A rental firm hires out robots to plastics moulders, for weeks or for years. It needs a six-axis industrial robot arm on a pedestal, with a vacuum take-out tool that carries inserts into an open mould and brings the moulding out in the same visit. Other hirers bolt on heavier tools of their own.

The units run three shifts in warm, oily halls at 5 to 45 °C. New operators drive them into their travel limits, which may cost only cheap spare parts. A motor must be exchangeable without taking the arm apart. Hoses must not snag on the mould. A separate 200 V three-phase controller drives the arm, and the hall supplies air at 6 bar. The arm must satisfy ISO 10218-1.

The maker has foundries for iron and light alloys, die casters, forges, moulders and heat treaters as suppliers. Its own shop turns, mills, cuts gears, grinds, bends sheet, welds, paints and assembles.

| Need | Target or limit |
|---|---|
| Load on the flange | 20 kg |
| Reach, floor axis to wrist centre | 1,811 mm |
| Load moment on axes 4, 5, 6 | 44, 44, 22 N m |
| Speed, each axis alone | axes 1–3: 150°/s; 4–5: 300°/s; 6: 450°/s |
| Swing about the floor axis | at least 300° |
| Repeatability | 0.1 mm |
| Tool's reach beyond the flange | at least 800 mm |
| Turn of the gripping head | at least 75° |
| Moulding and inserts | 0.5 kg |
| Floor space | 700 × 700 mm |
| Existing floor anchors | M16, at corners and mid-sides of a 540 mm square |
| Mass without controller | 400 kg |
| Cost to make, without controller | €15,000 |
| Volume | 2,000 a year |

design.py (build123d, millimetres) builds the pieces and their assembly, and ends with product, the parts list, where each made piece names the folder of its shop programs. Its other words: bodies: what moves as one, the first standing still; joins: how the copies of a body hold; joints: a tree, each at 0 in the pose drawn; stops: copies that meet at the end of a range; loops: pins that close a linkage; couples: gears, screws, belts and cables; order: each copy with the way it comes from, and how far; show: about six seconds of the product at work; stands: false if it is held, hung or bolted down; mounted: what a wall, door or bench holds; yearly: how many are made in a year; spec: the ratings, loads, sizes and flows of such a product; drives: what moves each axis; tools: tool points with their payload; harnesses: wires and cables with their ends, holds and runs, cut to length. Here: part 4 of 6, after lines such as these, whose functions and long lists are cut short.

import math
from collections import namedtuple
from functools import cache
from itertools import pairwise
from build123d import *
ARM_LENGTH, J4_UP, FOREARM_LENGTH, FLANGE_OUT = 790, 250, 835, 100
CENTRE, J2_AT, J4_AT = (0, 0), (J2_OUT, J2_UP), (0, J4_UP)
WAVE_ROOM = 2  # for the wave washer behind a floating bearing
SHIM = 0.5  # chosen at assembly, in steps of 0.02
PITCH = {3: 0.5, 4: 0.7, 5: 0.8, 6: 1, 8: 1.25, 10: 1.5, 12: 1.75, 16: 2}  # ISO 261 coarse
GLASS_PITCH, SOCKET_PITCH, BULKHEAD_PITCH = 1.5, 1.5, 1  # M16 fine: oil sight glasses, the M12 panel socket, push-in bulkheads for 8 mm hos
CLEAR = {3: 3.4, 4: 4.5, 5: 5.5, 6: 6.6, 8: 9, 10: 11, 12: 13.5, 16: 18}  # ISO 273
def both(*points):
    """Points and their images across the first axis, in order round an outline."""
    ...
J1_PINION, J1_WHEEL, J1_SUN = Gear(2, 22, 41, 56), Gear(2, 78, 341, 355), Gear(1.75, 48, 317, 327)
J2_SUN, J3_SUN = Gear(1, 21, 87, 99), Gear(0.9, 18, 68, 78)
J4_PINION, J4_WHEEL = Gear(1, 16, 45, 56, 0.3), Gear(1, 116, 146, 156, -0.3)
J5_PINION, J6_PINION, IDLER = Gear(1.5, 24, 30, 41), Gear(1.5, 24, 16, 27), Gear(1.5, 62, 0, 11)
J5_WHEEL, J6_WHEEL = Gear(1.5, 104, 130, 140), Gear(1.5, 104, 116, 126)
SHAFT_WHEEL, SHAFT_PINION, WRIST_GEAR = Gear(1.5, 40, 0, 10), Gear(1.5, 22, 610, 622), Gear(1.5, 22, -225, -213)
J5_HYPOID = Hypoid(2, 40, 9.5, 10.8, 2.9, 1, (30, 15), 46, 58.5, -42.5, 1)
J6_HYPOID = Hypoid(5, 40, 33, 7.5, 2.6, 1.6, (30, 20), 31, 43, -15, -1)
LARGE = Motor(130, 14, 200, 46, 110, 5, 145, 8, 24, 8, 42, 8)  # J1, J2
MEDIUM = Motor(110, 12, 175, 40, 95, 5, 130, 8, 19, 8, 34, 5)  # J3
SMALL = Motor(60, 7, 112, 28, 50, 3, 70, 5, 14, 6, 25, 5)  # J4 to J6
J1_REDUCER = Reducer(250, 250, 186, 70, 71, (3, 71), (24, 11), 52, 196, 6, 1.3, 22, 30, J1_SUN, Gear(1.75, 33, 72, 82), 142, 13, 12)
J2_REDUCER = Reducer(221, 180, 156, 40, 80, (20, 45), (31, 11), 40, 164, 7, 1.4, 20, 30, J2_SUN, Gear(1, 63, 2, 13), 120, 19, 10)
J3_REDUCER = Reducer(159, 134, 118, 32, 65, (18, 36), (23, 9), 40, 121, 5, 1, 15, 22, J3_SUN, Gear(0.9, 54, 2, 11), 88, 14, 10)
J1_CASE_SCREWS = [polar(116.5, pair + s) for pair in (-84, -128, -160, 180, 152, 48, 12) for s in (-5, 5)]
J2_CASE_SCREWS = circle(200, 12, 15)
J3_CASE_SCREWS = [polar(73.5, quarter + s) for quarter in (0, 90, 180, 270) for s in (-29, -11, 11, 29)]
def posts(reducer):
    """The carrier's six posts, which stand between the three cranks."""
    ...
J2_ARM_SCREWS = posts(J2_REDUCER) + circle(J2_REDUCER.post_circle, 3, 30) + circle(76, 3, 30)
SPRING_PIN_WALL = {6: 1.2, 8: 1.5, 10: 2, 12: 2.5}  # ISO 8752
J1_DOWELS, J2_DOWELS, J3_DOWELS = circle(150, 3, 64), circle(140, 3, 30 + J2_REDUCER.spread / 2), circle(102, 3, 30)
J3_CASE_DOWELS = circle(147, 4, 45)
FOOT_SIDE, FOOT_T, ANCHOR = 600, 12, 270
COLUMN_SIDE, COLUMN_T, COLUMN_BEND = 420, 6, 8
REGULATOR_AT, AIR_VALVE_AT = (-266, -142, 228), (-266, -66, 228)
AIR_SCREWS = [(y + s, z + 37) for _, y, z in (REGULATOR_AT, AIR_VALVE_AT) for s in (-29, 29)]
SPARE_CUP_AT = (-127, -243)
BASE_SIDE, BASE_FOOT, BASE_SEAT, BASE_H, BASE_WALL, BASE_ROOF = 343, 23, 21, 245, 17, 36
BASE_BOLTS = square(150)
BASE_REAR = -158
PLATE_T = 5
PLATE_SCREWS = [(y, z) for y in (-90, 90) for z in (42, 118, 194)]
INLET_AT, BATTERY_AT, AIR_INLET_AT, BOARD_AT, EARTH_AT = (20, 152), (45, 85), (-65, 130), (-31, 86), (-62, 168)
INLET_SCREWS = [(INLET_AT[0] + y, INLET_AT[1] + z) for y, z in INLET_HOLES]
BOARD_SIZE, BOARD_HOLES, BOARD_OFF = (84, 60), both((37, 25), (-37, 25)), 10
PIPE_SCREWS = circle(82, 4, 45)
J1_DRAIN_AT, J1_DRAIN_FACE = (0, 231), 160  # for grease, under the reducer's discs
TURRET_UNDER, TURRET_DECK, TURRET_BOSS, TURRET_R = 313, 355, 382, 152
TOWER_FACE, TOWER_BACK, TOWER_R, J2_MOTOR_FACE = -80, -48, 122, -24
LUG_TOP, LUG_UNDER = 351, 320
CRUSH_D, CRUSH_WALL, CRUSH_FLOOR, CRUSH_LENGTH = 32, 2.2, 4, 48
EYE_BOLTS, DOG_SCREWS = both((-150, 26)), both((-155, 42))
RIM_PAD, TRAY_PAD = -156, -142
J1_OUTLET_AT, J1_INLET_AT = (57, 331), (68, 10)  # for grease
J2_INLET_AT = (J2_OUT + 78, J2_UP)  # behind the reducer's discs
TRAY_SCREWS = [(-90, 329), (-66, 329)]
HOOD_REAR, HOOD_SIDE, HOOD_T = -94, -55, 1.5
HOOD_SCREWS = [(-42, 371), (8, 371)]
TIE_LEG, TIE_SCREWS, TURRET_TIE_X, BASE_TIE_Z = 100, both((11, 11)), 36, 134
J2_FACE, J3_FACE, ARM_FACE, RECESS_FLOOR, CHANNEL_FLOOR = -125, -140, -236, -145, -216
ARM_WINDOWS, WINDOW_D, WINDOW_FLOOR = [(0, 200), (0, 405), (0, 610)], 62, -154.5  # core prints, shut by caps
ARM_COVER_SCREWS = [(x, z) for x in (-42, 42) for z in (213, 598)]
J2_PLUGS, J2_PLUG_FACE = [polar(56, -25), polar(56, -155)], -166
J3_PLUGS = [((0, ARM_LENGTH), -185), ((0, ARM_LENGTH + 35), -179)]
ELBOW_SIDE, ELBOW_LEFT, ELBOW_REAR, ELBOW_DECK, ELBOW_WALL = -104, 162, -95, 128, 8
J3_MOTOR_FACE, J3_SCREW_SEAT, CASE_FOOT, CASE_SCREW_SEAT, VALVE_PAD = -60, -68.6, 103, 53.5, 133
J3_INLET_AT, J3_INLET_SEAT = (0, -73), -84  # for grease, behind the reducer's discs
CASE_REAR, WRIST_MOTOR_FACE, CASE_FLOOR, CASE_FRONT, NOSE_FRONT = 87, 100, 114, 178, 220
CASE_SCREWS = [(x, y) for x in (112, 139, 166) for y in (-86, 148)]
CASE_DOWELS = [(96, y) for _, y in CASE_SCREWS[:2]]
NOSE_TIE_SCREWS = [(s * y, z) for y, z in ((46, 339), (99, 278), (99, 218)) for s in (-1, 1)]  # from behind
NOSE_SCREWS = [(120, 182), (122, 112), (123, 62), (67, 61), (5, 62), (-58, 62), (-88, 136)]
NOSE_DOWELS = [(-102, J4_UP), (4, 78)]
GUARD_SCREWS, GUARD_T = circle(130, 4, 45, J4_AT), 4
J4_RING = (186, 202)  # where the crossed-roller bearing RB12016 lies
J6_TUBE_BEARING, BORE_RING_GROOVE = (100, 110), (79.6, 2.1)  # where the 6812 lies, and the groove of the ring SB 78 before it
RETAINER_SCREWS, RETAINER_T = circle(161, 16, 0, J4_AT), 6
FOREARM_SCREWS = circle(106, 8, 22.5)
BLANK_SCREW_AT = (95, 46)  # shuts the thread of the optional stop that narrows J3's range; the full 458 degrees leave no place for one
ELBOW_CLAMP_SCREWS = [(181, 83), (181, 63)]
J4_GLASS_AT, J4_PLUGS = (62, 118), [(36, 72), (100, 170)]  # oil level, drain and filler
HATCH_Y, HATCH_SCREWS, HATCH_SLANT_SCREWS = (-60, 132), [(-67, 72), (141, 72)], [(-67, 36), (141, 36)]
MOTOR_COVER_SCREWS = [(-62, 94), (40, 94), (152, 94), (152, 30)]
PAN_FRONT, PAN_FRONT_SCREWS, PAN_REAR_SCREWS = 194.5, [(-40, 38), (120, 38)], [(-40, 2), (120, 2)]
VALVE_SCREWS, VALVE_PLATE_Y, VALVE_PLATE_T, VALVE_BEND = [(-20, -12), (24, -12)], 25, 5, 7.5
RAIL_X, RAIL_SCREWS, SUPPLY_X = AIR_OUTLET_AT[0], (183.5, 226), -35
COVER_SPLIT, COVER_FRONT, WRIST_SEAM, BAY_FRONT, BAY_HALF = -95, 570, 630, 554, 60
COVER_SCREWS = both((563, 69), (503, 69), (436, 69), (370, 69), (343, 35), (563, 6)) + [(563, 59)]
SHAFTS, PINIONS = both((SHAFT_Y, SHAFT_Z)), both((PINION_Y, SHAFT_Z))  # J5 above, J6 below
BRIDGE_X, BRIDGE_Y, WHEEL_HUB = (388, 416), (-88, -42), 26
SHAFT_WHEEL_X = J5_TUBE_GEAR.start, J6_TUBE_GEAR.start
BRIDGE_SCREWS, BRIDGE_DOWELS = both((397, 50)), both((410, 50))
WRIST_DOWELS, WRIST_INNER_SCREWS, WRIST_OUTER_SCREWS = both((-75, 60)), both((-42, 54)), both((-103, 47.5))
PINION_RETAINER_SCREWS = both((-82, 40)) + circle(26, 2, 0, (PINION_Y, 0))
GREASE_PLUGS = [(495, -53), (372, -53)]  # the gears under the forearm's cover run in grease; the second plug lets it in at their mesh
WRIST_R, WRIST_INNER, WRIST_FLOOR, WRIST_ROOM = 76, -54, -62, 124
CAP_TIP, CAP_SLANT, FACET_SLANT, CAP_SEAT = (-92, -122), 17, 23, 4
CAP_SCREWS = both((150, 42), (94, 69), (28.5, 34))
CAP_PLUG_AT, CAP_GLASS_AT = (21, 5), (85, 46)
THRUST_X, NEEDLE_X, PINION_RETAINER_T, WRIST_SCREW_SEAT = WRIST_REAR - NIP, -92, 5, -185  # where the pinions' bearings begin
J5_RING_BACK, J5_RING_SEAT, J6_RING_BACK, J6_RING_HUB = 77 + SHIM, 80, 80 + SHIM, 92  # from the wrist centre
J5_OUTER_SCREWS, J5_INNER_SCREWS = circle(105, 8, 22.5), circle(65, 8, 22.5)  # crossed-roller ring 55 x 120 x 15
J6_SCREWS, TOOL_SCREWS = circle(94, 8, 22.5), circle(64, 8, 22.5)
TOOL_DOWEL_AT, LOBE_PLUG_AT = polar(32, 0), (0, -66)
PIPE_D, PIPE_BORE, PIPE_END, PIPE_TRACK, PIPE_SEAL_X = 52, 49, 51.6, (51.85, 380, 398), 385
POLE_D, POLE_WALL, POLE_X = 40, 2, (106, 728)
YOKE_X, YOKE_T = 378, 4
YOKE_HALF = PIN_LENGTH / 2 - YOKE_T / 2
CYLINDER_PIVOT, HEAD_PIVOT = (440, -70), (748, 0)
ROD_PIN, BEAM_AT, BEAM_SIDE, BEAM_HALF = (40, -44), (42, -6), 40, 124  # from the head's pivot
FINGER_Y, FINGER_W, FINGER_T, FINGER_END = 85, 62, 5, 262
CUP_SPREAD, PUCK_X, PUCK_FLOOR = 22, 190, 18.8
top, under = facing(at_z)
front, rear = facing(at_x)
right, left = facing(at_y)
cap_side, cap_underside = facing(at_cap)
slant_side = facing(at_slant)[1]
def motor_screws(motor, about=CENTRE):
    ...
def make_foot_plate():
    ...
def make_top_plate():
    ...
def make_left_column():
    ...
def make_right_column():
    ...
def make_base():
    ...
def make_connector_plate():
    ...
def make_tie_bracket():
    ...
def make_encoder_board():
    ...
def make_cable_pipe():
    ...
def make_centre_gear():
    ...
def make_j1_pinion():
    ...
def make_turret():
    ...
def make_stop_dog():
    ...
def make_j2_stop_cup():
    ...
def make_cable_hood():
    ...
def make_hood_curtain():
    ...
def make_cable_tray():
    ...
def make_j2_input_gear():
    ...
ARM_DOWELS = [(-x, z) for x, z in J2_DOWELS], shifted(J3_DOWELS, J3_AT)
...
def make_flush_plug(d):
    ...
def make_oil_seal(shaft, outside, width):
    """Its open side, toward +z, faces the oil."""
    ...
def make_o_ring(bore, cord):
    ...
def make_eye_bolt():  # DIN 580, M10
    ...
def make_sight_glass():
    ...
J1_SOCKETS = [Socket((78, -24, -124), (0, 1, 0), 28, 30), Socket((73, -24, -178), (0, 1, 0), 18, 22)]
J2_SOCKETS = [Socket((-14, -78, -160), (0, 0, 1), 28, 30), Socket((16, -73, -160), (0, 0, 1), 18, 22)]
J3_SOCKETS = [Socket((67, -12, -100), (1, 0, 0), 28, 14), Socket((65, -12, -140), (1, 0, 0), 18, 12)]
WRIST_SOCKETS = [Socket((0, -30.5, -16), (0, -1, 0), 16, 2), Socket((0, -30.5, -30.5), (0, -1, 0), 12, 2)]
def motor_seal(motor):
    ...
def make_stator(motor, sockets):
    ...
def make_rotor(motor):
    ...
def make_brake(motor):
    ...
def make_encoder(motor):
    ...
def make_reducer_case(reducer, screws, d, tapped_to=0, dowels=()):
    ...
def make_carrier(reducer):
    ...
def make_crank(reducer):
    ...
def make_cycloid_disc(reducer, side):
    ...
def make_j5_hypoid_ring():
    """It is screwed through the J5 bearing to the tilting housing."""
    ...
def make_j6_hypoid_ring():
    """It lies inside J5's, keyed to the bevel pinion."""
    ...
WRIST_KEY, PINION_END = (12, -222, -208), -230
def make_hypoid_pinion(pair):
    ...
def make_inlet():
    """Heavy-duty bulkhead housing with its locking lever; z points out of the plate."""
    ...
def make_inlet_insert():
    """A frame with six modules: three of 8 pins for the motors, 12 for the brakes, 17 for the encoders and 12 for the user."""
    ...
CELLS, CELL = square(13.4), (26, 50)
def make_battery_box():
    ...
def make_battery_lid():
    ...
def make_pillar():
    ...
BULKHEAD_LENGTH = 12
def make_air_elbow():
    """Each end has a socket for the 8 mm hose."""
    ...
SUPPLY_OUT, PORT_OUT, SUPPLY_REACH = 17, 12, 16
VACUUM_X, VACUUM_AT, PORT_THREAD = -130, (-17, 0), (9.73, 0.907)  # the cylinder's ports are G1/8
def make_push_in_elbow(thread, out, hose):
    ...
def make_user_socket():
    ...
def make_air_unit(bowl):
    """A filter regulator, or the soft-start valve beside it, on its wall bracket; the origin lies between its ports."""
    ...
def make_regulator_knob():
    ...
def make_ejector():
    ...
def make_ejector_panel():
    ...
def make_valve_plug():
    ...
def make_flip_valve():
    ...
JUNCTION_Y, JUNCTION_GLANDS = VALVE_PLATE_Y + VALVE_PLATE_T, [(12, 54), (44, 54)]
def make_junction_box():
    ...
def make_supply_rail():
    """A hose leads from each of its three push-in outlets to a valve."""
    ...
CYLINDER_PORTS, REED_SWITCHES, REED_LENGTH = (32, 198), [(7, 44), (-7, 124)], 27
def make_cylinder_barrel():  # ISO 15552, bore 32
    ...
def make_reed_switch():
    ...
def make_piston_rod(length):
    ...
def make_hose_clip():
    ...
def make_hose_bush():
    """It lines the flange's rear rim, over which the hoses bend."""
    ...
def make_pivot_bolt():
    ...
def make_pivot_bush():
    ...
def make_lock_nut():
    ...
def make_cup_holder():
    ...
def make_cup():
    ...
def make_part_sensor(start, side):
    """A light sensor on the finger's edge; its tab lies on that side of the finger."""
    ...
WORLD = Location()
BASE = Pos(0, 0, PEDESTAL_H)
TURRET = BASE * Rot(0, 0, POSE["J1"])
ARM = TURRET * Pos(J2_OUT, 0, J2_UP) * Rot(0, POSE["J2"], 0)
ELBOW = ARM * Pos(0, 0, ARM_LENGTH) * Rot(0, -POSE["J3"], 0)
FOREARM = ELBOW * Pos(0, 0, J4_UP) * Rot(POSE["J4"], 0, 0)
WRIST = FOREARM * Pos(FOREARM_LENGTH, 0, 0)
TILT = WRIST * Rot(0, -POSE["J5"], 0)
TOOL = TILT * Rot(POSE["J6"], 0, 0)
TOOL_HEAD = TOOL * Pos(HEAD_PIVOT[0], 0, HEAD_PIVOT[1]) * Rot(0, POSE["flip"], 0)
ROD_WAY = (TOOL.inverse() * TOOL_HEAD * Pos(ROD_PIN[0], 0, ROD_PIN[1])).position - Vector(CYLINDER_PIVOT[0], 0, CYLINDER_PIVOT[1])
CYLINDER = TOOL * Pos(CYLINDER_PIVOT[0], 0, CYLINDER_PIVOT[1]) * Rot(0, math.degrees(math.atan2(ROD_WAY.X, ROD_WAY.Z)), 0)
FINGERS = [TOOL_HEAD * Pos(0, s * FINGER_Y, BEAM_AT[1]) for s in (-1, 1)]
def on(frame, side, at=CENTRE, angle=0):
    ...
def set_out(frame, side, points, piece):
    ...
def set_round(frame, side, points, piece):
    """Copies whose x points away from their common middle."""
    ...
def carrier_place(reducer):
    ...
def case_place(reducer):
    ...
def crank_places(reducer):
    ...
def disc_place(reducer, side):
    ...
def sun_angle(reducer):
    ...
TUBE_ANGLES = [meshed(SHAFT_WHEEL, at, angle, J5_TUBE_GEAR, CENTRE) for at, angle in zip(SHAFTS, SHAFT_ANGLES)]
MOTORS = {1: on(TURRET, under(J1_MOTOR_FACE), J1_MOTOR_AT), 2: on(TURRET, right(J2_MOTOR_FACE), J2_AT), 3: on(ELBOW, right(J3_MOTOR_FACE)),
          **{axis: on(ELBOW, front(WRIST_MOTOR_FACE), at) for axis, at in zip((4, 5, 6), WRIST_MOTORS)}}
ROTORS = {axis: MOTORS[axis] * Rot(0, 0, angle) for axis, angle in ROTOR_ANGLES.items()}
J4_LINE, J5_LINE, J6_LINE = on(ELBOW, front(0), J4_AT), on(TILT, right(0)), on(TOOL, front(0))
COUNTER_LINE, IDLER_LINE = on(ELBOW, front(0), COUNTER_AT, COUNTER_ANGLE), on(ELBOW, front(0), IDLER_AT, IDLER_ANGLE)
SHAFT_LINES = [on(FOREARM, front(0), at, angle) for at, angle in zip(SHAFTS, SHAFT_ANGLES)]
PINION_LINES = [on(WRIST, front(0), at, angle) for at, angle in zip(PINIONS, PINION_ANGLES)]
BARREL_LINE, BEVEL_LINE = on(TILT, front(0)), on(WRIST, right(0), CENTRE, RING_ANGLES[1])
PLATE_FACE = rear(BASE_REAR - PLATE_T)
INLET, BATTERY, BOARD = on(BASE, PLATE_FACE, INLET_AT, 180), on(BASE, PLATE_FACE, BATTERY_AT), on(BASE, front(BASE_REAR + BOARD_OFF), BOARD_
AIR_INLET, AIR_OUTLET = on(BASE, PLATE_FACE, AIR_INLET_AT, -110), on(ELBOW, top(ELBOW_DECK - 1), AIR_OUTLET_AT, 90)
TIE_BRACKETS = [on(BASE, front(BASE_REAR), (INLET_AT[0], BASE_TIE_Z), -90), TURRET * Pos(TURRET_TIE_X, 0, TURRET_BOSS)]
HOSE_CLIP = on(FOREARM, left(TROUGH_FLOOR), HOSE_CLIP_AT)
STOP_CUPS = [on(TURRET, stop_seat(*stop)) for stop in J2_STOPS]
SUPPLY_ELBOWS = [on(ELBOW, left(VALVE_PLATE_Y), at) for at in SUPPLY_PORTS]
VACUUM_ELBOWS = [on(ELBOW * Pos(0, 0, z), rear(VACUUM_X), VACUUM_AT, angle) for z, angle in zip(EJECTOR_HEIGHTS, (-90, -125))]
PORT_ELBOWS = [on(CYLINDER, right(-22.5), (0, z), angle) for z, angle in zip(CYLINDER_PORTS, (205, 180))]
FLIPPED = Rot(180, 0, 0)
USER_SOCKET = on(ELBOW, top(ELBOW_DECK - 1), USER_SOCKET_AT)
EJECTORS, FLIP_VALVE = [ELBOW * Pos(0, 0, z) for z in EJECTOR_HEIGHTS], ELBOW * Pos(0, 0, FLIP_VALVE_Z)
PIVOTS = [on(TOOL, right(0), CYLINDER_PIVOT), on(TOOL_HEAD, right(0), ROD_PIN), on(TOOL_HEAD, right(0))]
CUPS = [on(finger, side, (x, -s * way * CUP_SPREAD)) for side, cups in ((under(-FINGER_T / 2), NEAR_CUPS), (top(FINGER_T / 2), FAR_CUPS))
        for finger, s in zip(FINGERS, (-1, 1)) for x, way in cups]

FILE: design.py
# Bearings: (bore, outside, width), then each one's place, its shaft and its housing
BEARINGS = {
    "J1": ((75, 95, 10), [(BASE * Pos(0, 0, 306), "Centre gear-1", "J1 carrier-1")]),  # it lies under the planets, and comes in the reducer
    "6815": ((75, 95, 10), [(BASE * Pos(0, 0, 357), "Centre gear-1", "Turret-1")]),
    "6002": ((15, 32, 9), [(COUNTER_LINE * Pos(0, 0, x), "J4 countershaft-1", housing) for x, housing in ((105, "Gear case-1"), (187, "Gear nose-1"))]),
    "6804": ((20, 32, 7), [(line * Pos(0, 0, x + WHEEL_HUB), f"Shaft wheel-{k}", "Bearing bridge-1") for k, (line, x) in enumerate(zip(SHAFT_LINES, SHAFT_WHEEL_X), 1)]),
    "7202": ((15, 35, 11), [(line * Pos(0, 0, THRUST_X + x), f"J{axis} hypoid pinion-1", "Wrist body-1") for axis, line in enumerate(PINION_LINES, 5) for x in (11, 0)]),  # back to back
    "6202": ((15, 35, 11), [(IDLER_LINE * Pos(0, 0, wheel.start), "Idler stud-1", f"Idler-{k}") for k, wheel in enumerate((J5_WHEEL, J6_WHEEL), 1)]),
    "6003": ((17, 35, 10), [(line * Pos(0, 0, 594), f"Drive shaft-{k}", "Forearm-1") for k, line in enumerate(SHAFT_LINES, 1)]),
    "6004": ((20, 42, 12), [(J5_LINE * Pos(0, 0, z), "Bevel pinion-1", "Bevel cartridge-1") for z in (46, 68)]),
    "6812": ((60, 78, 10), [(J4_LINE * Pos(0, 0, J6_TUBE_BEARING[0]), "J6 transfer gear-1", "Gear case-1")]),
    "6814": ((70, 90, 10), [(J4_LINE * Pos(0, 0, x), "J5 tube-1", housing) for x, housing in ((158, "J4 output gear-1"), (196, "Forearm-1"))]),
    "71812": ((60, 78, 10), [(BARREL_LINE * Pos(0, 0, x), "Flange-1", "J6 bearing housing-1") for x in (52, 76)]),
    "RB12016": ((120, 150, 16), [(J4_LINE * Pos(0, 0, J4_RING[0]), "Forearm-1", "Gear nose-1")]),
}
SMALL_BALL_BEARINGS = ("6003", "6004", "6202", "6804")


def rings(name, outer):
    size, copies = BEARINGS[name]
    return [place * make_bearing_ring(*size, outer, (), name not in SMALL_BALL_BEARINGS) for place, *_ in copies]


def each(places, piece):
    return [place * piece for place in places]


def of(table, axes, z=0):
    return [table[axis] * Pos(0, 0, z) for axis in axes]


if __name__ == "__main__":
    screw = make_screw
    assembly = Compound(children=[
        WORLD * make_foot_plate(),  # Foot plate-1
        Pos(0, 0, FOOT_T) * Rot(0, 0, 90) * make_right_column(),  # Right column-1
        Pos(0, 0, FOOT_T) * Rot(0, 0, -90) * make_left_column(),  # Left column-1
        BASE * make_top_plate(),  # Top plate-1
        Pos(*REGULATOR_AT) * make_air_unit(True),  # Filter regulator-1
        Pos(*REGULATOR_AT) * make_regulator_knob(),  # Regulator knob-1
        Pos(*AIR_VALVE_AT) * make_air_unit(False),  # Air valve-1
        *set_out(WORLD, rear(-COLUMN_SIDE / 2 - 2), AIR_SCREWS, screw(6, 8)),  # Air unit screw
        Pos(*SPARE_CUP_AT, FOOT_T + 33) * Rot(180, 0, 0) * make_cup(),  # Spare cup-1

        BASE * make_base(),  # Base-1
        *set_out(BASE, top(BASE_SEAT), BASE_BOLTS, make_ring(17, 30, 3)),  # Base washer
        *set_out(BASE, top(BASE_SEAT + 3), BASE_BOLTS, screw(16, 40)),  # Base bolt
        on(BASE, left(J1_DRAIN_FACE), J1_DRAIN_AT) * make_flush_plug(12),  # Drain plug-1
        BASE * make_connector_plate(),  # Connector plate-1
        *set_out(BASE, PLATE_FACE, PLATE_SCREWS, screw(5, 12)),  # Plate screw
        INLET * make_inlet(),  # Inlet housing-1
        INLET * make_inlet_insert(),  # Inlet insert-1
        *set_out(BASE, rear(BASE_REAR - PLATE_T - 4), INLET_SCREWS, screw(4, 8)),  # Inlet screw
        on(BASE, front(BASE_REAR), EARTH_AT) * screw(4, 6),  # Earth screw-1
        BATTERY * make_battery_box(),  # Battery box-1
        *set_out(BATTERY, top(2 - CELL[1]), CELLS, make_ring(0, *CELL)),  # Cell
        BATTERY * make_battery_lid(),  # Battery lid-1
        *set_out(BATTERY, top(5), both((0, 36)), screw(4, 10)),  # Battery screw
        AIR_INLET * make_air_elbow(),  # Air inlet-1
        *set_out(BOARD, top(-BOARD_OFF), BOARD_HOLES, make_pillar()),  # Board pillar
        BOARD * make_encoder_board(),  # Encoder board-1
        *set_out(BOARD, top(1.6), BOARD_HOLES, screw(3, 6)),  # Board screw
        *each(TIE_BRACKETS, make_tie_bracket()),  # Tie bracket
        *[copy for place in TIE_BRACKETS for copy in set_out(place, top(2), TIE_SCREWS, screw(4, 6))],  # Tie bracket screw
        BASE * Pos(0, 0, 231.2) * make_o_ring(63, 2),  # Pipe flange seal-1
        carrier_place(J1_REDUCER) * Pos(0, 0, 0.8) * make_o_ring(174, 2),  # J1 face seal-1
        BASE * make_cable_pipe(),  # Cable pipe-1
        *set_out(BASE, top(237), PIPE_SCREWS, screw(4, 12)),  # Pipe screw
        *set_round(BASE, top(BASE_H - 17), J1_DOWELS, make_spring_pin(12, 32)),  # J1 dowel
        carrier_place(J1_REDUCER) * make_carrier(J1_REDUCER),  # J1 carrier-1
        case_place(J1_REDUCER) * make_reducer_case(J1_REDUCER, J1_CASE_SCREWS, 10, 22),  # J1 case-1
        *each(crank_places(J1_REDUCER), make_crank(J1_REDUCER)),  # J1 crank
        disc_place(J1_REDUCER, 1) * make_cycloid_disc(J1_REDUCER, 1),  # J1 first disc-1
        disc_place(J1_REDUCER, -1) * make_cycloid_disc(J1_REDUCER, -1),  # J1 second disc-1
        *set_out(carrier_place(J1_REDUCER), top(58), posts(J1_REDUCER), screw(12, 80)),  # J1 carrier screw
        case_place(J1_REDUCER) * Pos(0, 0, 70.2) * make_o_ring(214, 2),  # J1 case seal-1
        BASE * Rot(0, 0, sun_angle(J1_REDUCER)) * make_centre_gear(),  # Centre gear-1

        TURRET * make_turret(),  # Turret-1
        TURRET * Pos(0, 0, 379) * FLIPPED * make_oil_seal(65, 85, 10),  # Pipe seal-1
        TURRET * Pos(0, 0, 367) * make_wave_washer(87, 94, 0.8),  # J1 wave washer-1
        *set_out(TURRET, top(TURRET_DECK), J1_CASE_SCREWS, screw(10, 55)),  # J1 case screw
        *set_out(TURRET, top(LUG_TOP), EYE_BOLTS, make_eye_bolt()),  # Eye bolt
        *each([on(TURRET, top(TURRET_BOSS - 2), J1_INLET_AT), on(TURRET, right(RIM_PAD), J1_OUTLET_AT)], make_seal_plug(8, 9)),  # Seal plug
        TURRET * make_stop_dog(),  # Stop dog-1
        *set_out(TURRET, under(306), DOG_SCREWS, screw(10, 30)),  # Dog screw
        TURRET * make_cable_hood(),  # Cable hood-1
        TURRET * make_hood_curtain(),  # Hood curtain-1
        *set_out(TURRET, rear(HOOD_REAR - HOOD_T), HOOD_SCREWS, screw(5, 10)),  # Hood screw
        TURRET * make_cable_tray(),  # Cable tray-1
        *set_out(TURRET, right(TRAY_PAD - 2), TRAY_SCREWS, screw(6, 12)),  # Tray screw
        MOTORS[1] * make_stator(LARGE, J1_SOCKETS),  # J1 stator-1
        MOTORS[2] * make_stator(LARGE, J2_SOCKETS),  # J2 stator-1
        *each(of(ROTORS, (1, 2)), make_rotor(LARGE)),  # Main rotor
        *each(of(MOTORS, (1, 2)), make_brake(LARGE)),  # Main brake
        *each(of(MOTORS, (1, 2)), make_encoder(LARGE)),  # Main encoder
        *each(of(MOTORS, (1, 2), -0.8), make_o_ring(*motor_seal(LARGE))),  # Main motor seal
        *[copy for axis in (1, 2) for copy in set_out(MOTORS[axis], under(-LARGE.flange), motor_screws(LARGE), screw(8, 25))],  # Main motor screw
        ROTORS[1] * make_j1_pinion(),  # J1 pinion-1
        ROTORS[1] * Pos(0, 0, J1_PINION.end) * screw(8, 30),  # J1 draw screw-1
        ROTORS[2] * make_j2_input_gear(),  # J2 input gear-1
        ROTORS[2] * Pos(0, 0, J2_SUN.end) * screw(8, 70),  # J2 draw screw-1
        carrier_place(J2_REDUCER) * make_carrier(J2_REDUCER),  # J2 carrier-1
        case_place(J2_REDUCER) * make_reducer_case(J2_REDUCER, J2_CASE_SCREWS, CLEAR[10]),  # J2 case-1
        *each(crank_places(J2_REDUCER), make_crank(J2_REDUCER)),  # J2 crank
        disc_place(J2_REDUCER, 1) * make_cycloid_disc(J2_REDUCER, 1),  # J2 first disc-1
        disc_place(J2_REDUCER, -1) * make_cycloid_disc(J2_REDUCER, -1),  # J2 second disc-1
        *set_out(case_place(J2_REDUCER), under(J2_REDUCER.flange[0]), J2_CASE_SCREWS, screw(10, 40)),  # J2 case screw
        case_place(J2_REDUCER) * Pos(0, 0, J2_REDUCER.length - 7) * make_o_ring(176.4, 2),  # J2 case seal-1
        *each(STOP_CUPS, make_j2_stop_cup()),  # J2 stop cup
        *each([on(cup, top(CRUSH_FLOOR)) for cup in STOP_CUPS], screw(6, 12)),  # J2 stop screw

        ARM * make_lower_arm(),  # Lower arm-1
        carrier_place(J2_REDUCER) * Pos(0, 0, 0.4) * make_o_ring(154.2, 1),  # J2 face seal-1
        carrier_place(J3_REDUCER) * Pos(0, 0, 0.4) * make_o_ring(116.2, 1),  # J3 face seal-1
        *set_round(ARM, left(J2_FACE - 11), ARM_DOWELS[0], make_spring_pin(10, 24)),  # J2 dowel
        *set_round(ARM, left(J3_FACE - 11), ARM_DOWELS[1], make_spring_pin(8, 20)),  # J3 dowel
        *set_out(ARM, right(RECESS_FLOOR), J2_ARM_SCREWS, make_ring(10.5, 18, 1.6)),  # J2 arm washer
        *set_out(ARM, right(RECESS_FLOOR - 1.6), J2_ARM_SCREWS, screw(10, 40)),  # J2 arm screw
        *set_out(ARM, right(J2_PLUG_FACE), J2_PLUGS, make_seal_plug(8, 9)),  # Seal plug
        *[on(ARM, right(y), at) * make_seal_plug(8, 9) for at, y in J3_PLUGS],  # Seal plug
        *set_out(ARM, left(WINDOW_FLOOR), ARM_WINDOWS, make_ring(0, WINDOW_D + 0.15, 3)),  # Window cap
        ARM * make_arm_cover(),  # Arm cover-1
        *set_out(ARM, right(ARM_FACE - HAT_T), ARM_COVER_SCREWS, screw(8, 12)),  # Arm cover screw
        carrier_place(J3_REDUCER) * make_carrier(J3_REDUCER),  # J3 carrier-1
        case_place(J3_REDUCER) * make_reducer_case(J3_REDUCER, J3_CASE_SCREWS, 6, 16, J3_CASE_DOWELS),  # J3 case-1
        *each(crank_places(J3_REDUCER), make_crank(J3_REDUCER)),  # J3 crank
        disc_place(J3_REDUCER, 1) * make_cycloid_disc(J3_REDUCER, 1),  # J3 first disc-1
        disc_place(J3_REDUCER, -1) * make_cycloid_disc(J3_REDUCER, -1),  # J3 second disc-1
        *set_out(carrier_place(J3_REDUCER), top(54), posts(J3_REDUCER), screw(10, 70)),  # J3 carrier screw
        case_place(J3_REDUCER) * Pos(0, 0, J3_REDUCER.length - 7) * make_o_ring(130.4, 2),  # J3 case seal-1

        ELBOW * make_elbow_housing(),  # Elbow housing-1
        *set_round(ELBOW, right(ELBOW_SIDE + 11), J3_CASE_DOWELS, make_spring_pin(6, 20)),  # J3 case dowel
        *set_out(ELBOW, left(J3_SCREW_SEAT), J3_CASE_SCREWS, make_ring(6.4, 12, 1.6)),  # J3 case washer
        *set_out(ELBOW, left(J3_SCREW_SEAT + 1.6), J3_CASE_SCREWS, screw(6, 50)),  # J3 case screw
        on(ELBOW, under(J3_INLET_SEAT), J3_INLET_AT) * make_seal_plug(6, 6),  # Oil plug-3
        on(ELBOW, right(ELBOW_SIDE), BLANK_SCREW_AT) * make_ring(13, 24, 2.5),  # Stop washer-1
        on(ELBOW, right(ELBOW_SIDE - 2.5), BLANK_SCREW_AT) * screw(12, 20),  # Stop screw-1
        ELBOW * make_elbow_clamp(),  # Elbow clamp-1
        *set_out(ELBOW, right(ELBOW_SIDE - 2), ELBOW_CLAMP_SCREWS, screw(6, 10)),  # Clamp screw
        MOTORS[3] * make_stator(MEDIUM, J3_SOCKETS),  # J3 stator-1
        ROTORS[3] * make_rotor(MEDIUM),  # J3 rotor-1
        MOTORS[3] * make_brake(MEDIUM),  # J3 brake-1
        MOTORS[3] * make_encoder(MEDIUM),  # J3 encoder-1
        MOTORS[3] * Pos(0, 0, -0.8) * make_o_ring(*motor_seal(MEDIUM)),  # J3 motor seal-1
        *set_out(MOTORS[3], under(-MEDIUM.flange), motor_screws(MEDIUM), screw(8, 22)),  # J3 motor screw
        ROTORS[3] * make_j3_input_gear(),  # J3 input gear-1
        ROTORS[3] * Pos(0, 0, J3_SUN.end) * screw(5, 55),  # J3 draw screw-1
        ELBOW * make_motor_cover(),  # Motor cover-1
        *set_out(ELBOW, left(ELBOW_LEFT + PAN_T), MOTOR_COVER_SCREWS, screw(5, 10)),  # Motor cover screw
        *set_out(ELBOW, rear(ELBOW_REAR - PAN_T), PAN_REAR_SCREWS, screw(5, 10)),  # Motor cover screw
        *set_out(ELBOW, front(PAN_FRONT + PAN_T), PAN_FRONT_SCREWS, screw(5, 10)),  # Motor cover screw
        ELBOW * make_motor_hatch(),  # Motor hatch-1
        *set_out(ELBOW, rear(ELBOW_REAR - PAN_T), HATCH_SCREWS, screw(5, 8)),  # Hatch screw
        *set_out(ELBOW, slant_side(-PAN_T), HATCH_SLANT_SCREWS, screw(5, 8)),  # Hatch screw
        AIR_OUTLET * make_air_elbow(),  # Air outlet-1
        USER_SOCKET * make_user_socket(),  # User socket-1

        ELBOW * make_gear_case(),  # Gear case-1
        *set_out(ELBOW, under(CASE_SCREW_SEAT), CASE_SCREWS, make_ring(10.5, 18, 1.6)),  # Gear case washer
        *set_out(ELBOW, under(CASE_SCREW_SEAT - 1.6), CASE_SCREWS, screw(10, 70)),  # Gear case screw
        *set_round(ELBOW, top(CASE_FOOT - 11), CASE_DOWELS, make_spring_pin(8, 20)),  # Gear case dowel
        ELBOW * make_rear_guard(),  # Rear guard-1
        *set_out(ELBOW, rear(CASE_REAR - GUARD_T), GUARD_SCREWS, screw(5, 12)),  # Guard screw
        J4_LINE * make_pipe_bush(),  # Pipe bush-1
        J4_LINE * Pos(0, 0, 91) * make_oil_seal(60, 72, 7),  # Gear case seal-1
        J4_LINE * Pos(0, 0, SNAP_GROOVE[2]) * FLIPPED * make_snap_ring(SNAP_GROOVE[0], 63.4, 1.5, 6),  # Snap ring-1
        J4_LINE * Pos(0, 0, J6_TUBE_BEARING[1]) * make_snap_ring(74, BORE_RING_GROOVE[0], 2, 14),  # Bore ring-1
        *each(of(MOTORS, (4, 5, 6)), make_stator(SMALL, WRIST_SOCKETS)),  # Wrist stator
        *each(of(ROTORS, (4, 5, 6)), make_rotor(SMALL)),  # Wrist rotor
        *each(of(MOTORS, (4, 5, 6)), make_brake(SMALL)),  # Wrist brake
        *each(of(MOTORS, (4, 5, 6)), make_encoder(SMALL)),  # Wrist encoder
        *each(of(MOTORS, (4, 5, 6), -0.6), make_o_ring(*motor_seal(SMALL))),  # Wrist motor seal
        *[copy for axis in (4, 5, 6) for copy in set_out(MOTORS[axis], under(-SMALL.flange), motor_screws(SMALL), make_ring(5.3, 10, 1))],  # Wrist motor washer
        *[copy for axis in (4, 5, 6) for copy in set_out(MOTORS[axis], under(-SMALL.flange - 1), motor_screws(SMALL), screw(5, 16))],  # Wrist motor screw
        ROTORS[4] * make_j4_pinion(),  # J4 pinion-1
        ROTORS[4] * Pos(0, 0, J4_PINION.end) * screw(5, 40),  # J4 draw screw-1
        ROTORS[5] * make_j5_pinion(),  # J5 pinion-1
        ROTORS[6] * make_j6_pinion(),  # J6 pinion-1
        *each(of(ROTORS, (5, 6), J5_PINION.end), screw(5, 25)),  # Wrist draw screw
        COUNTER_LINE * make_j4_countershaft(),  # J4 countershaft-1
        COUNTER_LINE * make_key(18, 140, 154),  # Countershaft key-1
        COUNTER_LINE * make_j4_wheel(),  # J4 wheel-1
        COUNTER_LINE * Pos(0, 0, 105 - WAVE_ROOM) * make_wave_washer(25, 31, 0.4),  # J4 wave washer-1
        IDLER_LINE * make_idler_stud(),  # Idler stud-1
        *each([IDLER_LINE * Pos(0, 0, wheel.start) for wheel in (J5_WHEEL, J6_WHEEL)], make_idler()),  # Idler
        IDLER_LINE * Pos(0, 0, 127) * make_ring(15.1, 21, 3),  # Idler spacer-1
        IDLER_LINE * Pos(0, 0, 141) * make_ring(5.3, 20, 1.5),  # Idler washer-1
        IDLER_LINE * Pos(0, 0, 142.5) * screw(5, 12),  # Idler screw-1
        J4_LINE * make_j5_transfer_gear(),  # J5 transfer gear-1
        J4_LINE * make_j6_transfer_gear(),  # J6 transfer gear-1
        J4_LINE * Rot(0, 0, TUBE_ANGLES[0]) * make_j5_tube(),  # J5 tube-1
        J4_LINE * Rot(0, 0, TUBE_ANGLES[1]) * make_j6_tube(),  # J6 tube-1
        J4_LINE * Pos(0, 0, 352) * make_needle_bearing(60, 68, 20),  # Needle bearing-1
        J4_LINE * Pos(0, 0, 351) * FLIPPED * make_oil_seal(60, 68, 4),  # J6 tube seal-1
        J4_LINE * Pos(0, 0, PIPE_SEAL_X) * make_oil_seal(PIPE_TRACK[0], 62, 7),  # Guide pipe seal-1
        J4_LINE * Pos(0, 0, 212) * FLIPPED * make_oil_seal(75, 90, 6),  # J5 tube seal-1
        ELBOW * make_gear_nose(),  # Gear nose-1
        *set_round(ELBOW, front(CASE_FRONT - 9), NOSE_DOWELS, make_spring_pin(6, 16)),  # Nose dowel
        *set_out(ELBOW, front(188), NOSE_SCREWS, screw(5, 20)),  # Nose screw
        *set_out(ELBOW, rear(CASE_REAR + 25), NOSE_TIE_SCREWS, screw(5, 75)),  # Nose tie screw
        on(ELBOW, front(191), J4_GLASS_AT) * make_sight_glass(),  # Sight glass-1
        *set_out(ELBOW, front(191), J4_PLUGS, make_seal_plug(8, 9)),  # Seal plug
        on(TURRET, left(J2_MOTOR_FACE), J2_INLET_AT) * make_seal_plug(8, 9),  # Seal plug-9
        J4_LINE * Pos(0, 0, 219) * FLIPPED * make_oil_seal(130, 145, 7),  # J4 seal-1
        ELBOW * make_j4_retainer(),  # J4 retainer-1
        *set_out(ELBOW, rear(J4_RING[0] - RETAINER_T), RETAINER_SCREWS, screw(5, 16)),  # Retainer screw
        J4_LINE * make_j4_output_gear(),  # J4 output gear-1

        FOREARM * make_forearm(),  # Forearm-1

        *set_out(FOREARM, rear(165), FOREARM_SCREWS, screw(6, 45)),  # Forearm screw
        J4_LINE * make_j4_sleeve(),  # J4 sleeve-1
        *set_out(FOREARM, under(-WRIST_R), GREASE_PLUGS, make_flush_plug(8)),  # Grease plug
        J4_LINE * make_guide_pipe(),  # Guide pipe-1
        FOREARM * make_bearing_bridge(),  # Bearing bridge-1
        *set_out(FOREARM, right(BRIDGE_Y[0]), BRIDGE_SCREWS, screw(8, 60)),  # Bridge screw
        *set_round(FOREARM, right(BRIDGE_Y[1] + 9), BRIDGE_DOWELS, make_spring_pin(6, 16)),  # Bridge dowel
        *each(SHAFT_LINES, make_drive_shaft()),  # Drive shaft
        *each(SHAFT_LINES, make_key(*SHAFT_KEY)),  # Shaft key
        *set_out(FOREARM, front(585), SHAFTS, make_oil_seal(17, 28, 7)),  # Shaft seal
        *each([line * Pos(0, 0, x) for line, x in zip(SHAFT_LINES, SHAFT_WHEEL_X)], make_shaft_wheel()),  # Shaft wheel
        FOREARM * make_cover_gasket(),  # Cover gasket-1
        FOREARM * make_forearm_cover(),  # Forearm cover-1
        *set_out(FOREARM, right(COVER_SEAT), COVER_SCREWS, screw(4, 12)),  # Forearm cover screw
        HOSE_CLIP * make_hose_clip(),  # Hose clip-1
        HOSE_CLIP * Pos(0, 0, 2) * screw(4, 10),  # Clip screw-1

        WRIST * make_wrist_body(),  # Wrist body-1
        *set_round(FOREARM, front(WRIST_SEAM - 11), WRIST_DOWELS, make_spring_pin(8, 20)),  # Wrist dowel
        *set_out(WRIST, front(WRIST_SCREW_SEAT), WRIST_INNER_SCREWS, screw(8, 40)),  # Wrist screw
        *set_out(FOREARM, rear(COVER_FRONT), WRIST_OUTER_SCREWS, screw(6, 75)),  # Wrist outer screw
        PINION_LINES[0] * make_hypoid_pinion(J5_HYPOID),  # J5 hypoid pinion-1
        PINION_LINES[1] * make_hypoid_pinion(J6_HYPOID),  # J6 hypoid pinion-1
        *each(PINION_LINES, make_key(*WRIST_KEY)),  # Wrist key
        *each(PINION_LINES, make_wrist_gear()),  # Wrist gear
        *each([line * Pos(0, 0, WRIST_GEAR.start) * FLIPPED for line in PINION_LINES], make_pinion_nut()),  # Pinion nut
        *set_out(WRIST, front(NEEDLE_X), PINIONS, make_needle_bearing(22, 28, 16)),  # Pinion needle bearing
        WRIST * make_pinion_retainer(),  # Pinion retainer-1
        *set_out(WRIST, rear(THRUST_X - PINION_RETAINER_T), PINION_RETAINER_SCREWS, screw(5, 16)),  # Pinion retainer screw
        on(WRIST, right(WRIST_FLOOR)) * make_bearing_ring(55, 120, 15, True, tuple(J5_OUTER_SCREWS)),  # J5 bearing outer-1
        on(TILT, right(WRIST_FLOOR)) * make_bearing_ring(55, 120, 15, False, tuple(J5_INNER_SCREWS)),  # J5 bearing inner-1
        *set_out(WRIST, right(WRIST_FLOOR - 9.5), J5_OUTER_SCREWS, screw(5, 16)),  # J5 bearing screw
        on(WRIST, right(WRIST_INNER - 1)) * make_oil_seal(80, 95, 6),  # J5 seal-1
        J5_LINE * make_j5_ring_shim(),  # J5 ring shim-1
        J5_LINE * make_j5_hypoid_ring(),  # J5 hypoid ring-1
        *set_out(TILT, right(-J5_RING_SEAT), J5_INNER_SCREWS, screw(5, 30)),  # J5 ring screw
        on(WRIST, cap_side(0)) * make_cap_gasket(),  # Cap gasket-1
        WRIST * make_wrist_cap(),  # Wrist cap-1
        *set_out(WRIST, cap_side(CAP_SEAT), CAP_SCREWS, screw(4, 10)),  # Cap screw
        on(WRIST, cap_side(10), CAP_GLASS_AT) * make_sight_glass(),  # Sight glass-2
        on(WRIST, cap_side(7), CAP_PLUG_AT) * make_seal_plug(6, 6),  # Oil plug-1

        TILT * make_tilt_housing(),  # Tilt housing-1
        J5_LINE * make_j5_sleeve(),  # J5 sleeve-1
        on(TILT, front(72), LOBE_PLUG_AT) * make_seal_plug(6, 6),  # Oil plug-2
        J5_LINE * make_bevel_cartridge(),  # Bevel cartridge-1
        BEVEL_LINE * make_bevel_pinion(),  # Bevel pinion-1
        BEVEL_LINE * Pos(0, 0, 46 - SHIM) * make_ring(20.1, 26, SHIM),  # Bevel pinion shim-1
        BEVEL_LINE * make_bevel_spacer(),  # Bevel spacer-1
        BEVEL_LINE * Pos(0, 0, J6_RING_BACK - SHIM) * make_ring(16.1, 26, SHIM),  # J6 ring shim-1
        *each([BEVEL_LINE, BEVEL_LINE * Rot(0, 0, 180)], make_bevel_key()),  # Bevel key
        BEVEL_LINE * make_j6_hypoid_ring(),  # J6 hypoid ring-1
        BEVEL_LINE * Pos(0, 0, J6_RING_HUB) * make_ring(5.3, 20, 1.5),  # Bevel washer-1
        BEVEL_LINE * Pos(0, 0, J6_RING_HUB + 1.5) * screw(5, 12),  # Bevel screw-1
        BARREL_LINE * make_j6_bearing_housing(),  # J6 bearing housing-1
        BARREL_LINE * Pos(0, 0, 65) * make_o_ring(82.3, 1.5),  # J6 housing seal-1
        *set_out(TILT, front(89), J6_SCREWS, screw(3, 20)),  # J6 housing screw
        BARREL_LINE * Pos(0, 0, 95) * FLIPPED * make_oil_seal(72, 84, 7),  # J6 seal-1
        J6_LINE * make_bevel_wheel(),  # Bevel wheel-1
        J6_LINE * make_flange(),  # Flange-1
        J6_LINE * make_spindle_spacer(),  # Spindle spacer-1
        J6_LINE * Pos(0, 0, 52 - SHIM) * make_ring(57.1, 65, SHIM),  # Bevel wheel shim-1
        J6_LINE * make_key(*SPINDLE_KEY),  # Spindle key-1
        J6_LINE * make_spindle_nut(),  # Spindle nut-1
        J6_LINE * make_hose_bush(),  # Hose bush-1
        BARREL_LINE * Pos(0, 0, 8) * make_oil_seal(54, 62, 4),  # Flange seal-1

        J6_LINE * make_pole_flange(),  # Pole flange-1
        on(TOOL, front(FLANGE_OUT - 6), TOOL_DOWEL_AT) * make_ring(0, 4.01, 12),  # Tool dowel-1
        *set_out(TOOL, front(POLE_X[0]), TOOL_SCREWS, screw(4, 12)),  # Tool screw
        J6_LINE * make_pole(),  # Pole-1
        J6_LINE * make_pole_collar(),  # Pole collar-1
        TOOL * make_cylinder_yoke(),  # Cylinder yoke-1
        TOOL * make_pivot_yoke(),  # Pivot yoke-1
        CYLINDER * make_cylinder_barrel(),  # Cylinder barrel-1
        *each([CYLINDER * Pos(x, 0, z) for x, z in REED_SWITCHES], make_reed_switch()),  # Reed switch
        *each(PORT_ELBOWS, make_push_in_elbow(PORT_THREAD[0], PORT_OUT, 4)),  # Port elbow
        CYLINDER * make_piston_rod(ROD_WAY.length),  # Piston rod-1
        *each([on(TOOL, side, HEAD_PIVOT) for side in BUSH_SEATS], make_pivot_bush()),  # Pivot bush
        *each([on(pivot, top(YOKE_HALF + YOKE_T)) for pivot in PIVOTS], make_pivot_bolt()),  # Pivot bolt
        *each([on(pivot, under(-YOKE_HALF - YOKE_T)) for pivot in PIVOTS], make_lock_nut()),  # Pivot nut
        *each([pivot * Rot(flip, 0, 0) * Pos(0, 0, -YOKE_HALF) for pivot in PIVOTS[:2] for flip in (0, 180)], make_pin_spacer()),  # Pin spacer
        TOOL_HEAD * Pos(BEAM_AT[0], 0, BEAM_AT[1]) * make_head_beam(),  # Head beam-1
        TOOL_HEAD * Pos(0, -YOKE_HALF, 0) * make_head_ear(),  # Head ear-1
        TOOL_HEAD * Pos(0, YOKE_HALF + YOKE_T, 0) * make_clamped_ear(),  # Clamped ear-1
        *each(FINGERS, make_finger()),  # Finger
        *each(CUPS, make_cup_holder()),  # Cup holder
        *each(CUPS, make_cup()),  # Cup
        *each([on(finger, under(-FINGER_T / 2), (PUCK_X, 0)) for finger in FINGERS], make_puck()),  # Puck
        *[on(finger, under(-FINGER_T / 2 - PUCK_FLOOR), (PUCK_X, 0)) * make_ring(5.3, 15, 1.2) for finger in FINGERS],  # Puck washer
        *[on(finger, under(-FINGER_T / 2 - PUCK_FLOOR - 1.2), (PUCK_X, 0)) * screw(5, 25) for finger in FINGERS],  # Puck screw
        FINGERS[0] * make_part_sensor(128, -1),  # Long sensor-1
        FINGERS[1] * make_part_sensor(190, 1),  # Short sensor-1
        *set_out(FINGERS[0], under(-FINGER_T / 2 - 2), SENSOR_HOLES[2:], screw(4, 6)),  # Sensor screw
        *set_out(FINGERS[1], top(FINGER_T / 2 + 2), SENSOR_HOLES[2:], screw(4, 6)),  # Sensor screw

        ELBOW * make_valve_plate(),  # Valve plate-1
        *set_out(ELBOW, top(VALVE_PAD + VALVE_PLATE_T), VALVE_SCREWS, screw(6, 16)),  # Valve plate screw
        *each(EJECTORS, make_ejector()),  # Ejector
        *each(EJECTORS, make_ejector_panel()),  # Ejector panel
        *set_out(ELBOW, right(-30), VALVE_UNIT_SCREWS[:4], screw(4, 60)),  # Ejector screw
        *each([on(ejector, front(24), (-19, 0)) for ejector in EJECTORS], make_valve_plug()),  # Valve plug
        FLIP_VALVE * make_flip_valve(),  # Flip valve-1
        *set_out(ELBOW, right(-5), VALVE_UNIT_SCREWS[4:], screw(4, 35)),  # Valve screw
        ELBOW * make_supply_rail(),  # Supply rail-1
        *each(SUPPLY_ELBOWS, make_push_in_elbow(10, SUPPLY_OUT, 6)),  # Supply elbow
        *each(VACUUM_ELBOWS, make_push_in_elbow(10, SUPPLY_OUT, 6)),  # Supply elbow
        *set_out(ELBOW, right(VALVE_PLATE_Y), [(RAIL_X, z) for z in RAIL_SCREWS], screw(4, 12)),  # Rail screw
        ELBOW * make_junction_box(),  # Junction box-1
        *set_out(ELBOW, right(VALVE_PLATE_Y), JUNCTION_SCREWS, screw(4, 12)),  # Junction screw

        *rings("J1", False),  # Bearing J1 inner
        *rings("J1", True),  # Bearing J1 outer
        *rings("6815", False),  # Bearing 6815 inner
        *rings("6815", True),  # Bearing 6815 outer
        *rings("6002", False),  # Bearing 6002 inner
        *rings("6002", True),  # Bearing 6002 outer
        *rings("6804", False),  # Bearing 6804 inner
        *rings("6804", True),  # Bearing 6804 outer
        *rings("7202", False),  # Bearing 7202 inner
        *rings("7202", True),  # Bearing 7202 outer
        *rings("6202", False),  # Bearing 6202 inner
        *rings("6202", True),  # Bearing 6202 outer
        *rings("6003", False),  # Bearing 6003 inner
        *rings("6003", True),  # Bearing 6003 outer
        *rings("6004", False),  # Bearing 6004 inner
        *rings("6004", True),  # Bearing 6004 outer
        *rings("6812", False),  # Bearing 6812 inner
        *rings("6812", True),  # Bearing 6812 outer
        *rings("6814", False),  # Bearing 6814 inner
        *rings("6814", True),  # Bearing 6814 outer
        *rings("71812", False),  # Bearing 71812 inner
        *rings("71812", True),  # Bearing 71812 outer
        *rings("RB12016", False),  # Bearing RB12016 inner
        *rings("RB12016", True),  # Bearing RB12016 outer
    ])


# ================================================================ parts list
YELLOW, GREY, BLACK, RED = "#f7d708 paint", "#4b5057 paint", "#141518 paint", "#c4262e plastic"
IRON, ALLOY, MILD, SHEET, STAINLESS = "cast iron", "aluminium A356", "mild steel S235", "steel DC01", "stainless steel 304"
GEAR_STEEL, TOUGH, C45, S355 = "case-hardening steel 16MnCr5", "alloy steel 42CrMo4", "steel C45", "structural steel S355"
NITRIDING_STEEL = "nitriding steel 31CrMoV9"


def made(material, finish="steel"):
    return {"material": material, "finish": finish}


def bought(name, grams, finish="steel", material="steel", threads=()):
    return {"bought": name, "grams": grams, "finish": finish, "material": material, **({"threads": list(threads)} if threads else {})}


def cap_screw(d, length, finish="blackened steel", grade=""):
    return {"bought": f"ISO4762 M{d}x{length}{grade}", "finish": finish}


def threads(d, points, start, end, male=False):
    return [{"male": male, "d": d, "pitch": PITCH[d], "from": [*p, start], "to": [*p, end]} for p in points]


def plate_threads(points):
    return [{"male": False, "d": 4, "pitch": PITCH[4], "from": [x, JUNCTION_Y, z], "to": [x, JUNCTION_Y + 9, z]} for x, z in points]


def seal(name, grams):
    return bought(name, grams, "black rubber", "rubber NBR")


def seal_plug(d, length, grams):
    return bought(f"screw plug M{d} with captive sealing ring", grams, "blackened steel", threads=threads(d, [CENTRE], 0, -length, True))


def flush_plug(d, grams):
    return bought(f"screw plug M{d} with hexagon socket, coated with sealant", grams, "blackened steel", threads=threads(d, [CENTRE], 0, -d, True))


def spring_pin(d, length):
    wall = SPRING_PIN_WALL[d]
    return bought(f"slotted spring pin ISO 8752, {d} x {length}", round(0.0235 * wall * (d - wall) * length, 1), "blackened steel", "spring steel")


def shim(bore, outside):
    return bought(f"shim ring {bore} x {outside} x {SHIM}", round(0.006 * SHIM * (outside**2 - bore**2), 1))


def springy(name, grams):
    return {**bought(name, grams, "blackened steel", "spring steel"), "flexible": True}


def fine_thread(d, pitch, start, end, male=False):
    return [{"male": male, "d": d, "pitch": pitch, "from": [0, 0, start], "to": [0, 0, end]}]


def rotor_part(name, motor, grams):
    return bought(name, grams, threads=threads(motor.draw, [CENTRE], motor.shaft_end, motor.shaft_end - 2.6 * motor.draw))


MAIN_MOTOR = "AC servo motor 200 V 2.5 kW, 12 N m, up to 4500 rpm, with spring brake and absolute encoder"
J3_MOTOR = "AC servo motor 200 V 1.4 kW, 6 N m, up to 4000 rpm, with spring brake and absolute encoder"
WRIST_MOTOR = "AC servo motor 200 V 400 W, 1.3 N m, up to 5000 rpm, with spring brake and absolute encoder"
J1_UNIT = "hollow cycloidal reducer 36.75:1, size RV-120C, with pin holes, main bearing for a tilting moment of 3920 N m"
J2_UNIT, J3_UNIT = "cycloidal reducer 121:1, size RV-125N, with pin holes", "cycloidal reducer 121:1, size RV-42N, with pin holes"
J5_SET, J6_SET = "hypoid gear set 20:1, case-hardened, lapped pair", "hypoid gear set 8:1, case-hardened, lapped pair"
REGULATOR, CYLINDER_UNIT, EJECTOR = "filter regulator G1/4, 10 bar, with bracket", "air cylinder ISO 15552, 32 x 80, with eyes and two reed switches", "vacuum ejector with valve and switch, 24 V 2 W"
INLET_UNIT = "heavy-duty modular bulkhead connector, size 24 B: 24 contacts 400 V 16 A, 41 contacts 160 V 10 A, and earth"
BATTERY_UNIT, J5_BEARING = "panel battery holder for 4 C cells, with leads", "crossed-roller bearing 55 x 120 x 15, eight holes of 5.5 in each ring"
AIR_ELBOW = bought("bulkhead push-in elbow M16 x 1, 8 mm hose", 45, "nickel", "brass", fine_thread(16, BULKHEAD_PITCH, 0, -BULKHEAD_LENGTH, True))
NITRILE = made("rubber NBR", "black rubber")
WIDE_WASHER = bought("wide washer 5.3 x 20 x 1.5", 3)
HARD_WASHER = bought("hardened washer ISO 7092, 10.5 x 18 x 1.6", 2, "blackened steel")
DOWEL_6, DOWEL_8 = spring_pin(6, 16), spring_pin(8, 20)
PINION_THREAD = fine_thread(10, 0.75, PINION_END, -223.5, True)
SUPPLY_THREAD = {"male": False, "d": 10, "pitch": 1, "from": [SUPPLY_X, VALVE_PLATE_Y, 0], "to": [SUPPLY_X, VALVE_PLATE_Y - 10, 0]}
VACUUM_THREAD = {**SUPPLY_THREAD, "from": [VACUUM_X, *VACUUM_AT], "to": [VACUUM_X + 10, *VACUUM_AT]}
PORT_THREADS = [{"male": False, "d": PORT_THREAD[0], "pitch": PORT_THREAD[1], "from": [0, -22.5, z], "to": [0, -14.5, z]} for z in CYLINDER_PORTS]

# Each piece: what it is, and the body of each copy.
PARTS = {
    "Foot plate": (made(MILD, BLACK), ["frame"]),
    "Right column": (made(MILD, BLACK), ["frame"]),
    "Left column": (made(MILD, BLACK), ["frame"]),
    "Top plate": (made(MILD, BLACK), ["frame"]),
    "Filter regulator": (bought(REGULATOR, 380, "#b9b6a8 paint", "aluminium"), ["frame"]),
    "Regulator knob": (bought(REGULATOR, 40, "black plastic", "acetal (POM)"), ["frame"]),
    "Air valve": (bought("soft-start air valve G1/4, with bracket", 450, "#b9b6a8 paint", "aluminium"), ["frame"]),
    "Air unit screw": (cap_screw(6, 8), ["frame"] * 4),
    "Spare cup": (bought("suction cup 40", 6, "#e9ee1c rubber", "TPU"), ["frame"]),
    "Base": (made(IRON, GREY), ["frame"]),
    "Base washer": ({"bought": "ISO7089 M16"}, ["frame"] * 4),
    "Base bolt": (cap_screw(16, 40, "zinc steel"), ["frame"] * 4),
    "Drain plug": (flush_plug(12, 9), ["frame"]),
    "Connector plate": (made(MILD, GREY), ["frame"]),
    "Plate screw": (cap_screw(5, 12), ["frame"] * 6),
    "Inlet housing": (bought(INLET_UNIT, 140, "aluminium", "aluminium"), ["frame"]),
    "Inlet insert": (bought(INLET_UNIT, 110, "grey plastic", "PC V0"), ["frame"]),
    "Inlet screw": (cap_screw(4, 8), ["frame"] * 4),
    "Earth screw": (cap_screw(4, 6, "zinc steel"), ["frame"]),
    "Battery box": (bought(BATTERY_UNIT, 70, "black plastic", "ABS"), ["frame"]),
    "Cell": (bought("alkaline cell LR14, 1.5 V", 66), ["frame"] * 4),
    "Battery lid": (bought("lid of the battery holder", 16, "black plastic", "ABS"), ["frame"]),
    "Battery screw": (cap_screw(4, 10), ["frame"] * 2),
    "Air inlet": (AIR_ELBOW, ["frame"]),
    "Board pillar": (bought("hexagon pillar M3 x 10, male and female", 2, "brass", "brass", threads(3, [CENTRE], 0, -4, True) + threads(3, [CENTRE], BOARD_OFF, 3)), ["frame"] * 4),
    "Encoder board": (made("FR4", "green plastic"), ["frame"]),
    "Board screw": (cap_screw(3, 6), ["frame"] * 4),
    "Tie bracket": (made("galvanised steel DX51D", "zinc steel"), ["frame", "turret"]),
    "Tie bracket screw": (cap_screw(4, 6), ["frame"] * 2 + ["turret"] * 2),
    "Cable pipe": (made(C45), ["frame"]),
    "Pipe screw": (cap_screw(4, 12), ["frame"] * 4),
    "Pipe flange seal": (seal("O-ring 63 x 2", 1), ["frame"]),
    "J1 face seal": (seal("O-ring 174 x 2", 2), ["frame"]),
    "J1 carrier": (bought(J1_UNIT, 7200), ["frame"]),
    "J1 case": (bought(J1_UNIT, 8600, "blackened steel", threads=threads(10, J1_CASE_SCREWS, 71, 49)), ["turret"]),
    "J1 crank": (bought(J1_UNIT, 430), [f"J1 crank {k}" for k in (1, 2, 3)]),
    "J1 first disc": (bought(J1_UNIT, 1450), ["J1 first disc"]),
    "J1 second disc": (bought(J1_UNIT, 1450), ["J1 second disc"]),
    "J1 dowel": (spring_pin(12, 32), ["frame"] * len(J1_DOWELS)),
    "J1 carrier screw": (cap_screw(12, 80, grade=" 12.9"), ["frame"] * 6),
    "J1 case seal": (seal("O-ring 214 x 2", 3), ["turret"]),
    "Centre gear": (made(GEAR_STEEL), ["centre gear"]),
    "Turret": (made(IRON, YELLOW), ["turret"]),
    "Pipe seal": (seal("oil seal 65 x 85 x 10", 30), ["turret"]),
    "J1 wave washer": (springy("wave washer 87 x 94 x 0.8, 4 high when free", 6), ["turret"]),
    "J1 case screw": (cap_screw(10, 55), ["turret"] * 14),
    "Eye bolt": (bought("eye bolt DIN 580 M10", 110, "zinc steel", threads=threads(10, [CENTRE], 0, -17, True)), ["turret"] * 2),
    "Stop dog": (made(S355, YELLOW), ["turret"]),
    "Dog screw": (cap_screw(10, 30, grade=" 12.9"), ["turret"] * 2),
    "Cable hood": (made(SHEET, YELLOW), ["turret"]),
    "Hood curtain": (NITRILE, ["turret"]),
    "Hood screw": (cap_screw(5, 10), ["turret"] * 2),
    "Cable tray": (made(SHEET, YELLOW), ["turret"]),
    "Tray screw": (cap_screw(6, 12), ["turret"] * 2),
    "J1 stator": (bought(MAIN_MOTOR, 8800, BLACK), ["turret"]),
    "J2 stator": (bought(MAIN_MOTOR, 8800, BLACK), ["turret"]),
    "Main rotor": (rotor_part(MAIN_MOTOR, LARGE, 3000), ["J1 rotor", "J2 rotor"]),
    "Main brake": (bought(MAIN_MOTOR, 1800, "copper"), ["turret"] * 2),
    "Main encoder": (bought(MAIN_MOTOR, 400, RED, "PBT-GF30"), ["turret"] * 2),
    "Main motor seal": (seal("O-ring 113 x 2", 2), ["turret"] * 2),
    "Main motor screw": (cap_screw(8, 25), ["turret"] * 8),
    "J1 pinion": (made(GEAR_STEEL), ["J1 rotor"]),
    "J1 draw screw": (cap_screw(8, 30), ["J1 rotor"]),
    "J2 input gear": (made(GEAR_STEEL), ["J2 rotor"]),
    "J2 draw screw": (cap_screw(8, 70), ["J2 rotor"]),
    "J2 carrier": (bought(J2_UNIT, 5700, threads=threads(10, J2_ARM_SCREWS, 0, 24)), ["lower arm"]),
    "J2 case": (bought(J2_UNIT, 4700, "blackened steel"), ["turret"]),
    "J2 crank": (bought(J2_UNIT, 460), [f"J2 crank {k}" for k in (1, 2, 3)]),
    "J2 first disc": (bought(J2_UNIT, 1100), ["J2 first disc"]),
    "J2 second disc": (bought(J2_UNIT, 1100), ["J2 second disc"]),
    "J2 case screw": (cap_screw(10, 40), ["turret"] * 12),
    "J2 case seal": (seal("O-ring 176 x 2", 2), ["turret"]),
    "J2 stop cup": (made(MILD, YELLOW), ["turret"] * 2),
    "J2 stop screw": (cap_screw(6, 12), ["turret"] * 2),
    "Lower arm": (made(ALLOY, YELLOW), ["lower arm"]),
    "J2 arm screw": (cap_screw(10, 40), ["lower arm"] * 12),
    "J2 arm washer": (HARD_WASHER, ["lower arm"] * 12),
    "J2 dowel": (spring_pin(10, 24), ["lower arm"] * 3),
    "J3 dowel": (DOWEL_8, ["lower arm"] * 3),
    "J2 face seal": (seal("O-ring 154 x 1", 0.5), ["lower arm"]),
    "J3 face seal": (seal("O-ring 116 x 1", 0.4), ["lower arm"]),
    "Seal plug": (seal_plug(8, 9, 10), ["turret"] * 2 + ["lower arm"] * 4 + ["elbow"] * 2 + ["turret"]),
    "Arm cover": (made(SHEET, YELLOW), ["lower arm"]),
    "Window cap": (bought("core plug DIN 443, 62", 40, YELLOW), ["lower arm"] * 3),
    "Arm cover screw": (cap_screw(8, 12), ["lower arm"] * 4),
    "J3 carrier": (bought(J3_UNIT, 2600), ["lower arm"]),
    "J3 case": (bought(J3_UNIT, 1950, "blackened steel", threads=threads(6, J3_CASE_SCREWS, 36, 20)), ["elbow"]),
    "J3 crank": (bought(J3_UNIT, 200), [f"J3 crank {k}" for k in (1, 2, 3)]),
    "J3 first disc": (bought(J3_UNIT, 450), ["J3 first disc"]),
    "J3 second disc": (bought(J3_UNIT, 450), ["J3 second disc"]),
    "J3 carrier screw": (cap_screw(10, 70), ["lower arm"] * 6),
    "J3 case seal": (seal("O-ring 130 x 2", 2), ["elbow"]),
    "Elbow housing": (made(ALLOY, YELLOW), ["elbow"]),
    "J3 case dowel": (spring_pin(6, 20), ["elbow"] * len(J3_CASE_DOWELS)),
    "J3 case washer": (bought("hardened washer ISO 7089, 6.4 x 12 x 1.6, 300 HV", 1, "blackened steel"), ["elbow"] * len(J3_CASE_SCREWS)),
    "J3 case screw": (cap_screw(6, 50, grade=" 12.9"), ["elbow"] * len(J3_CASE_SCREWS)),
    "Stop washer": ({"bought": "ISO7089 M12", "finish": "blackened steel"}, ["elbow"]),
    "Stop screw": (cap_screw(12, 20), ["elbow"]),
    "Elbow clamp": (made(SHEET, YELLOW), ["elbow"]),
    "Clamp screw": (cap_screw(6, 10), ["elbow"] * 2),
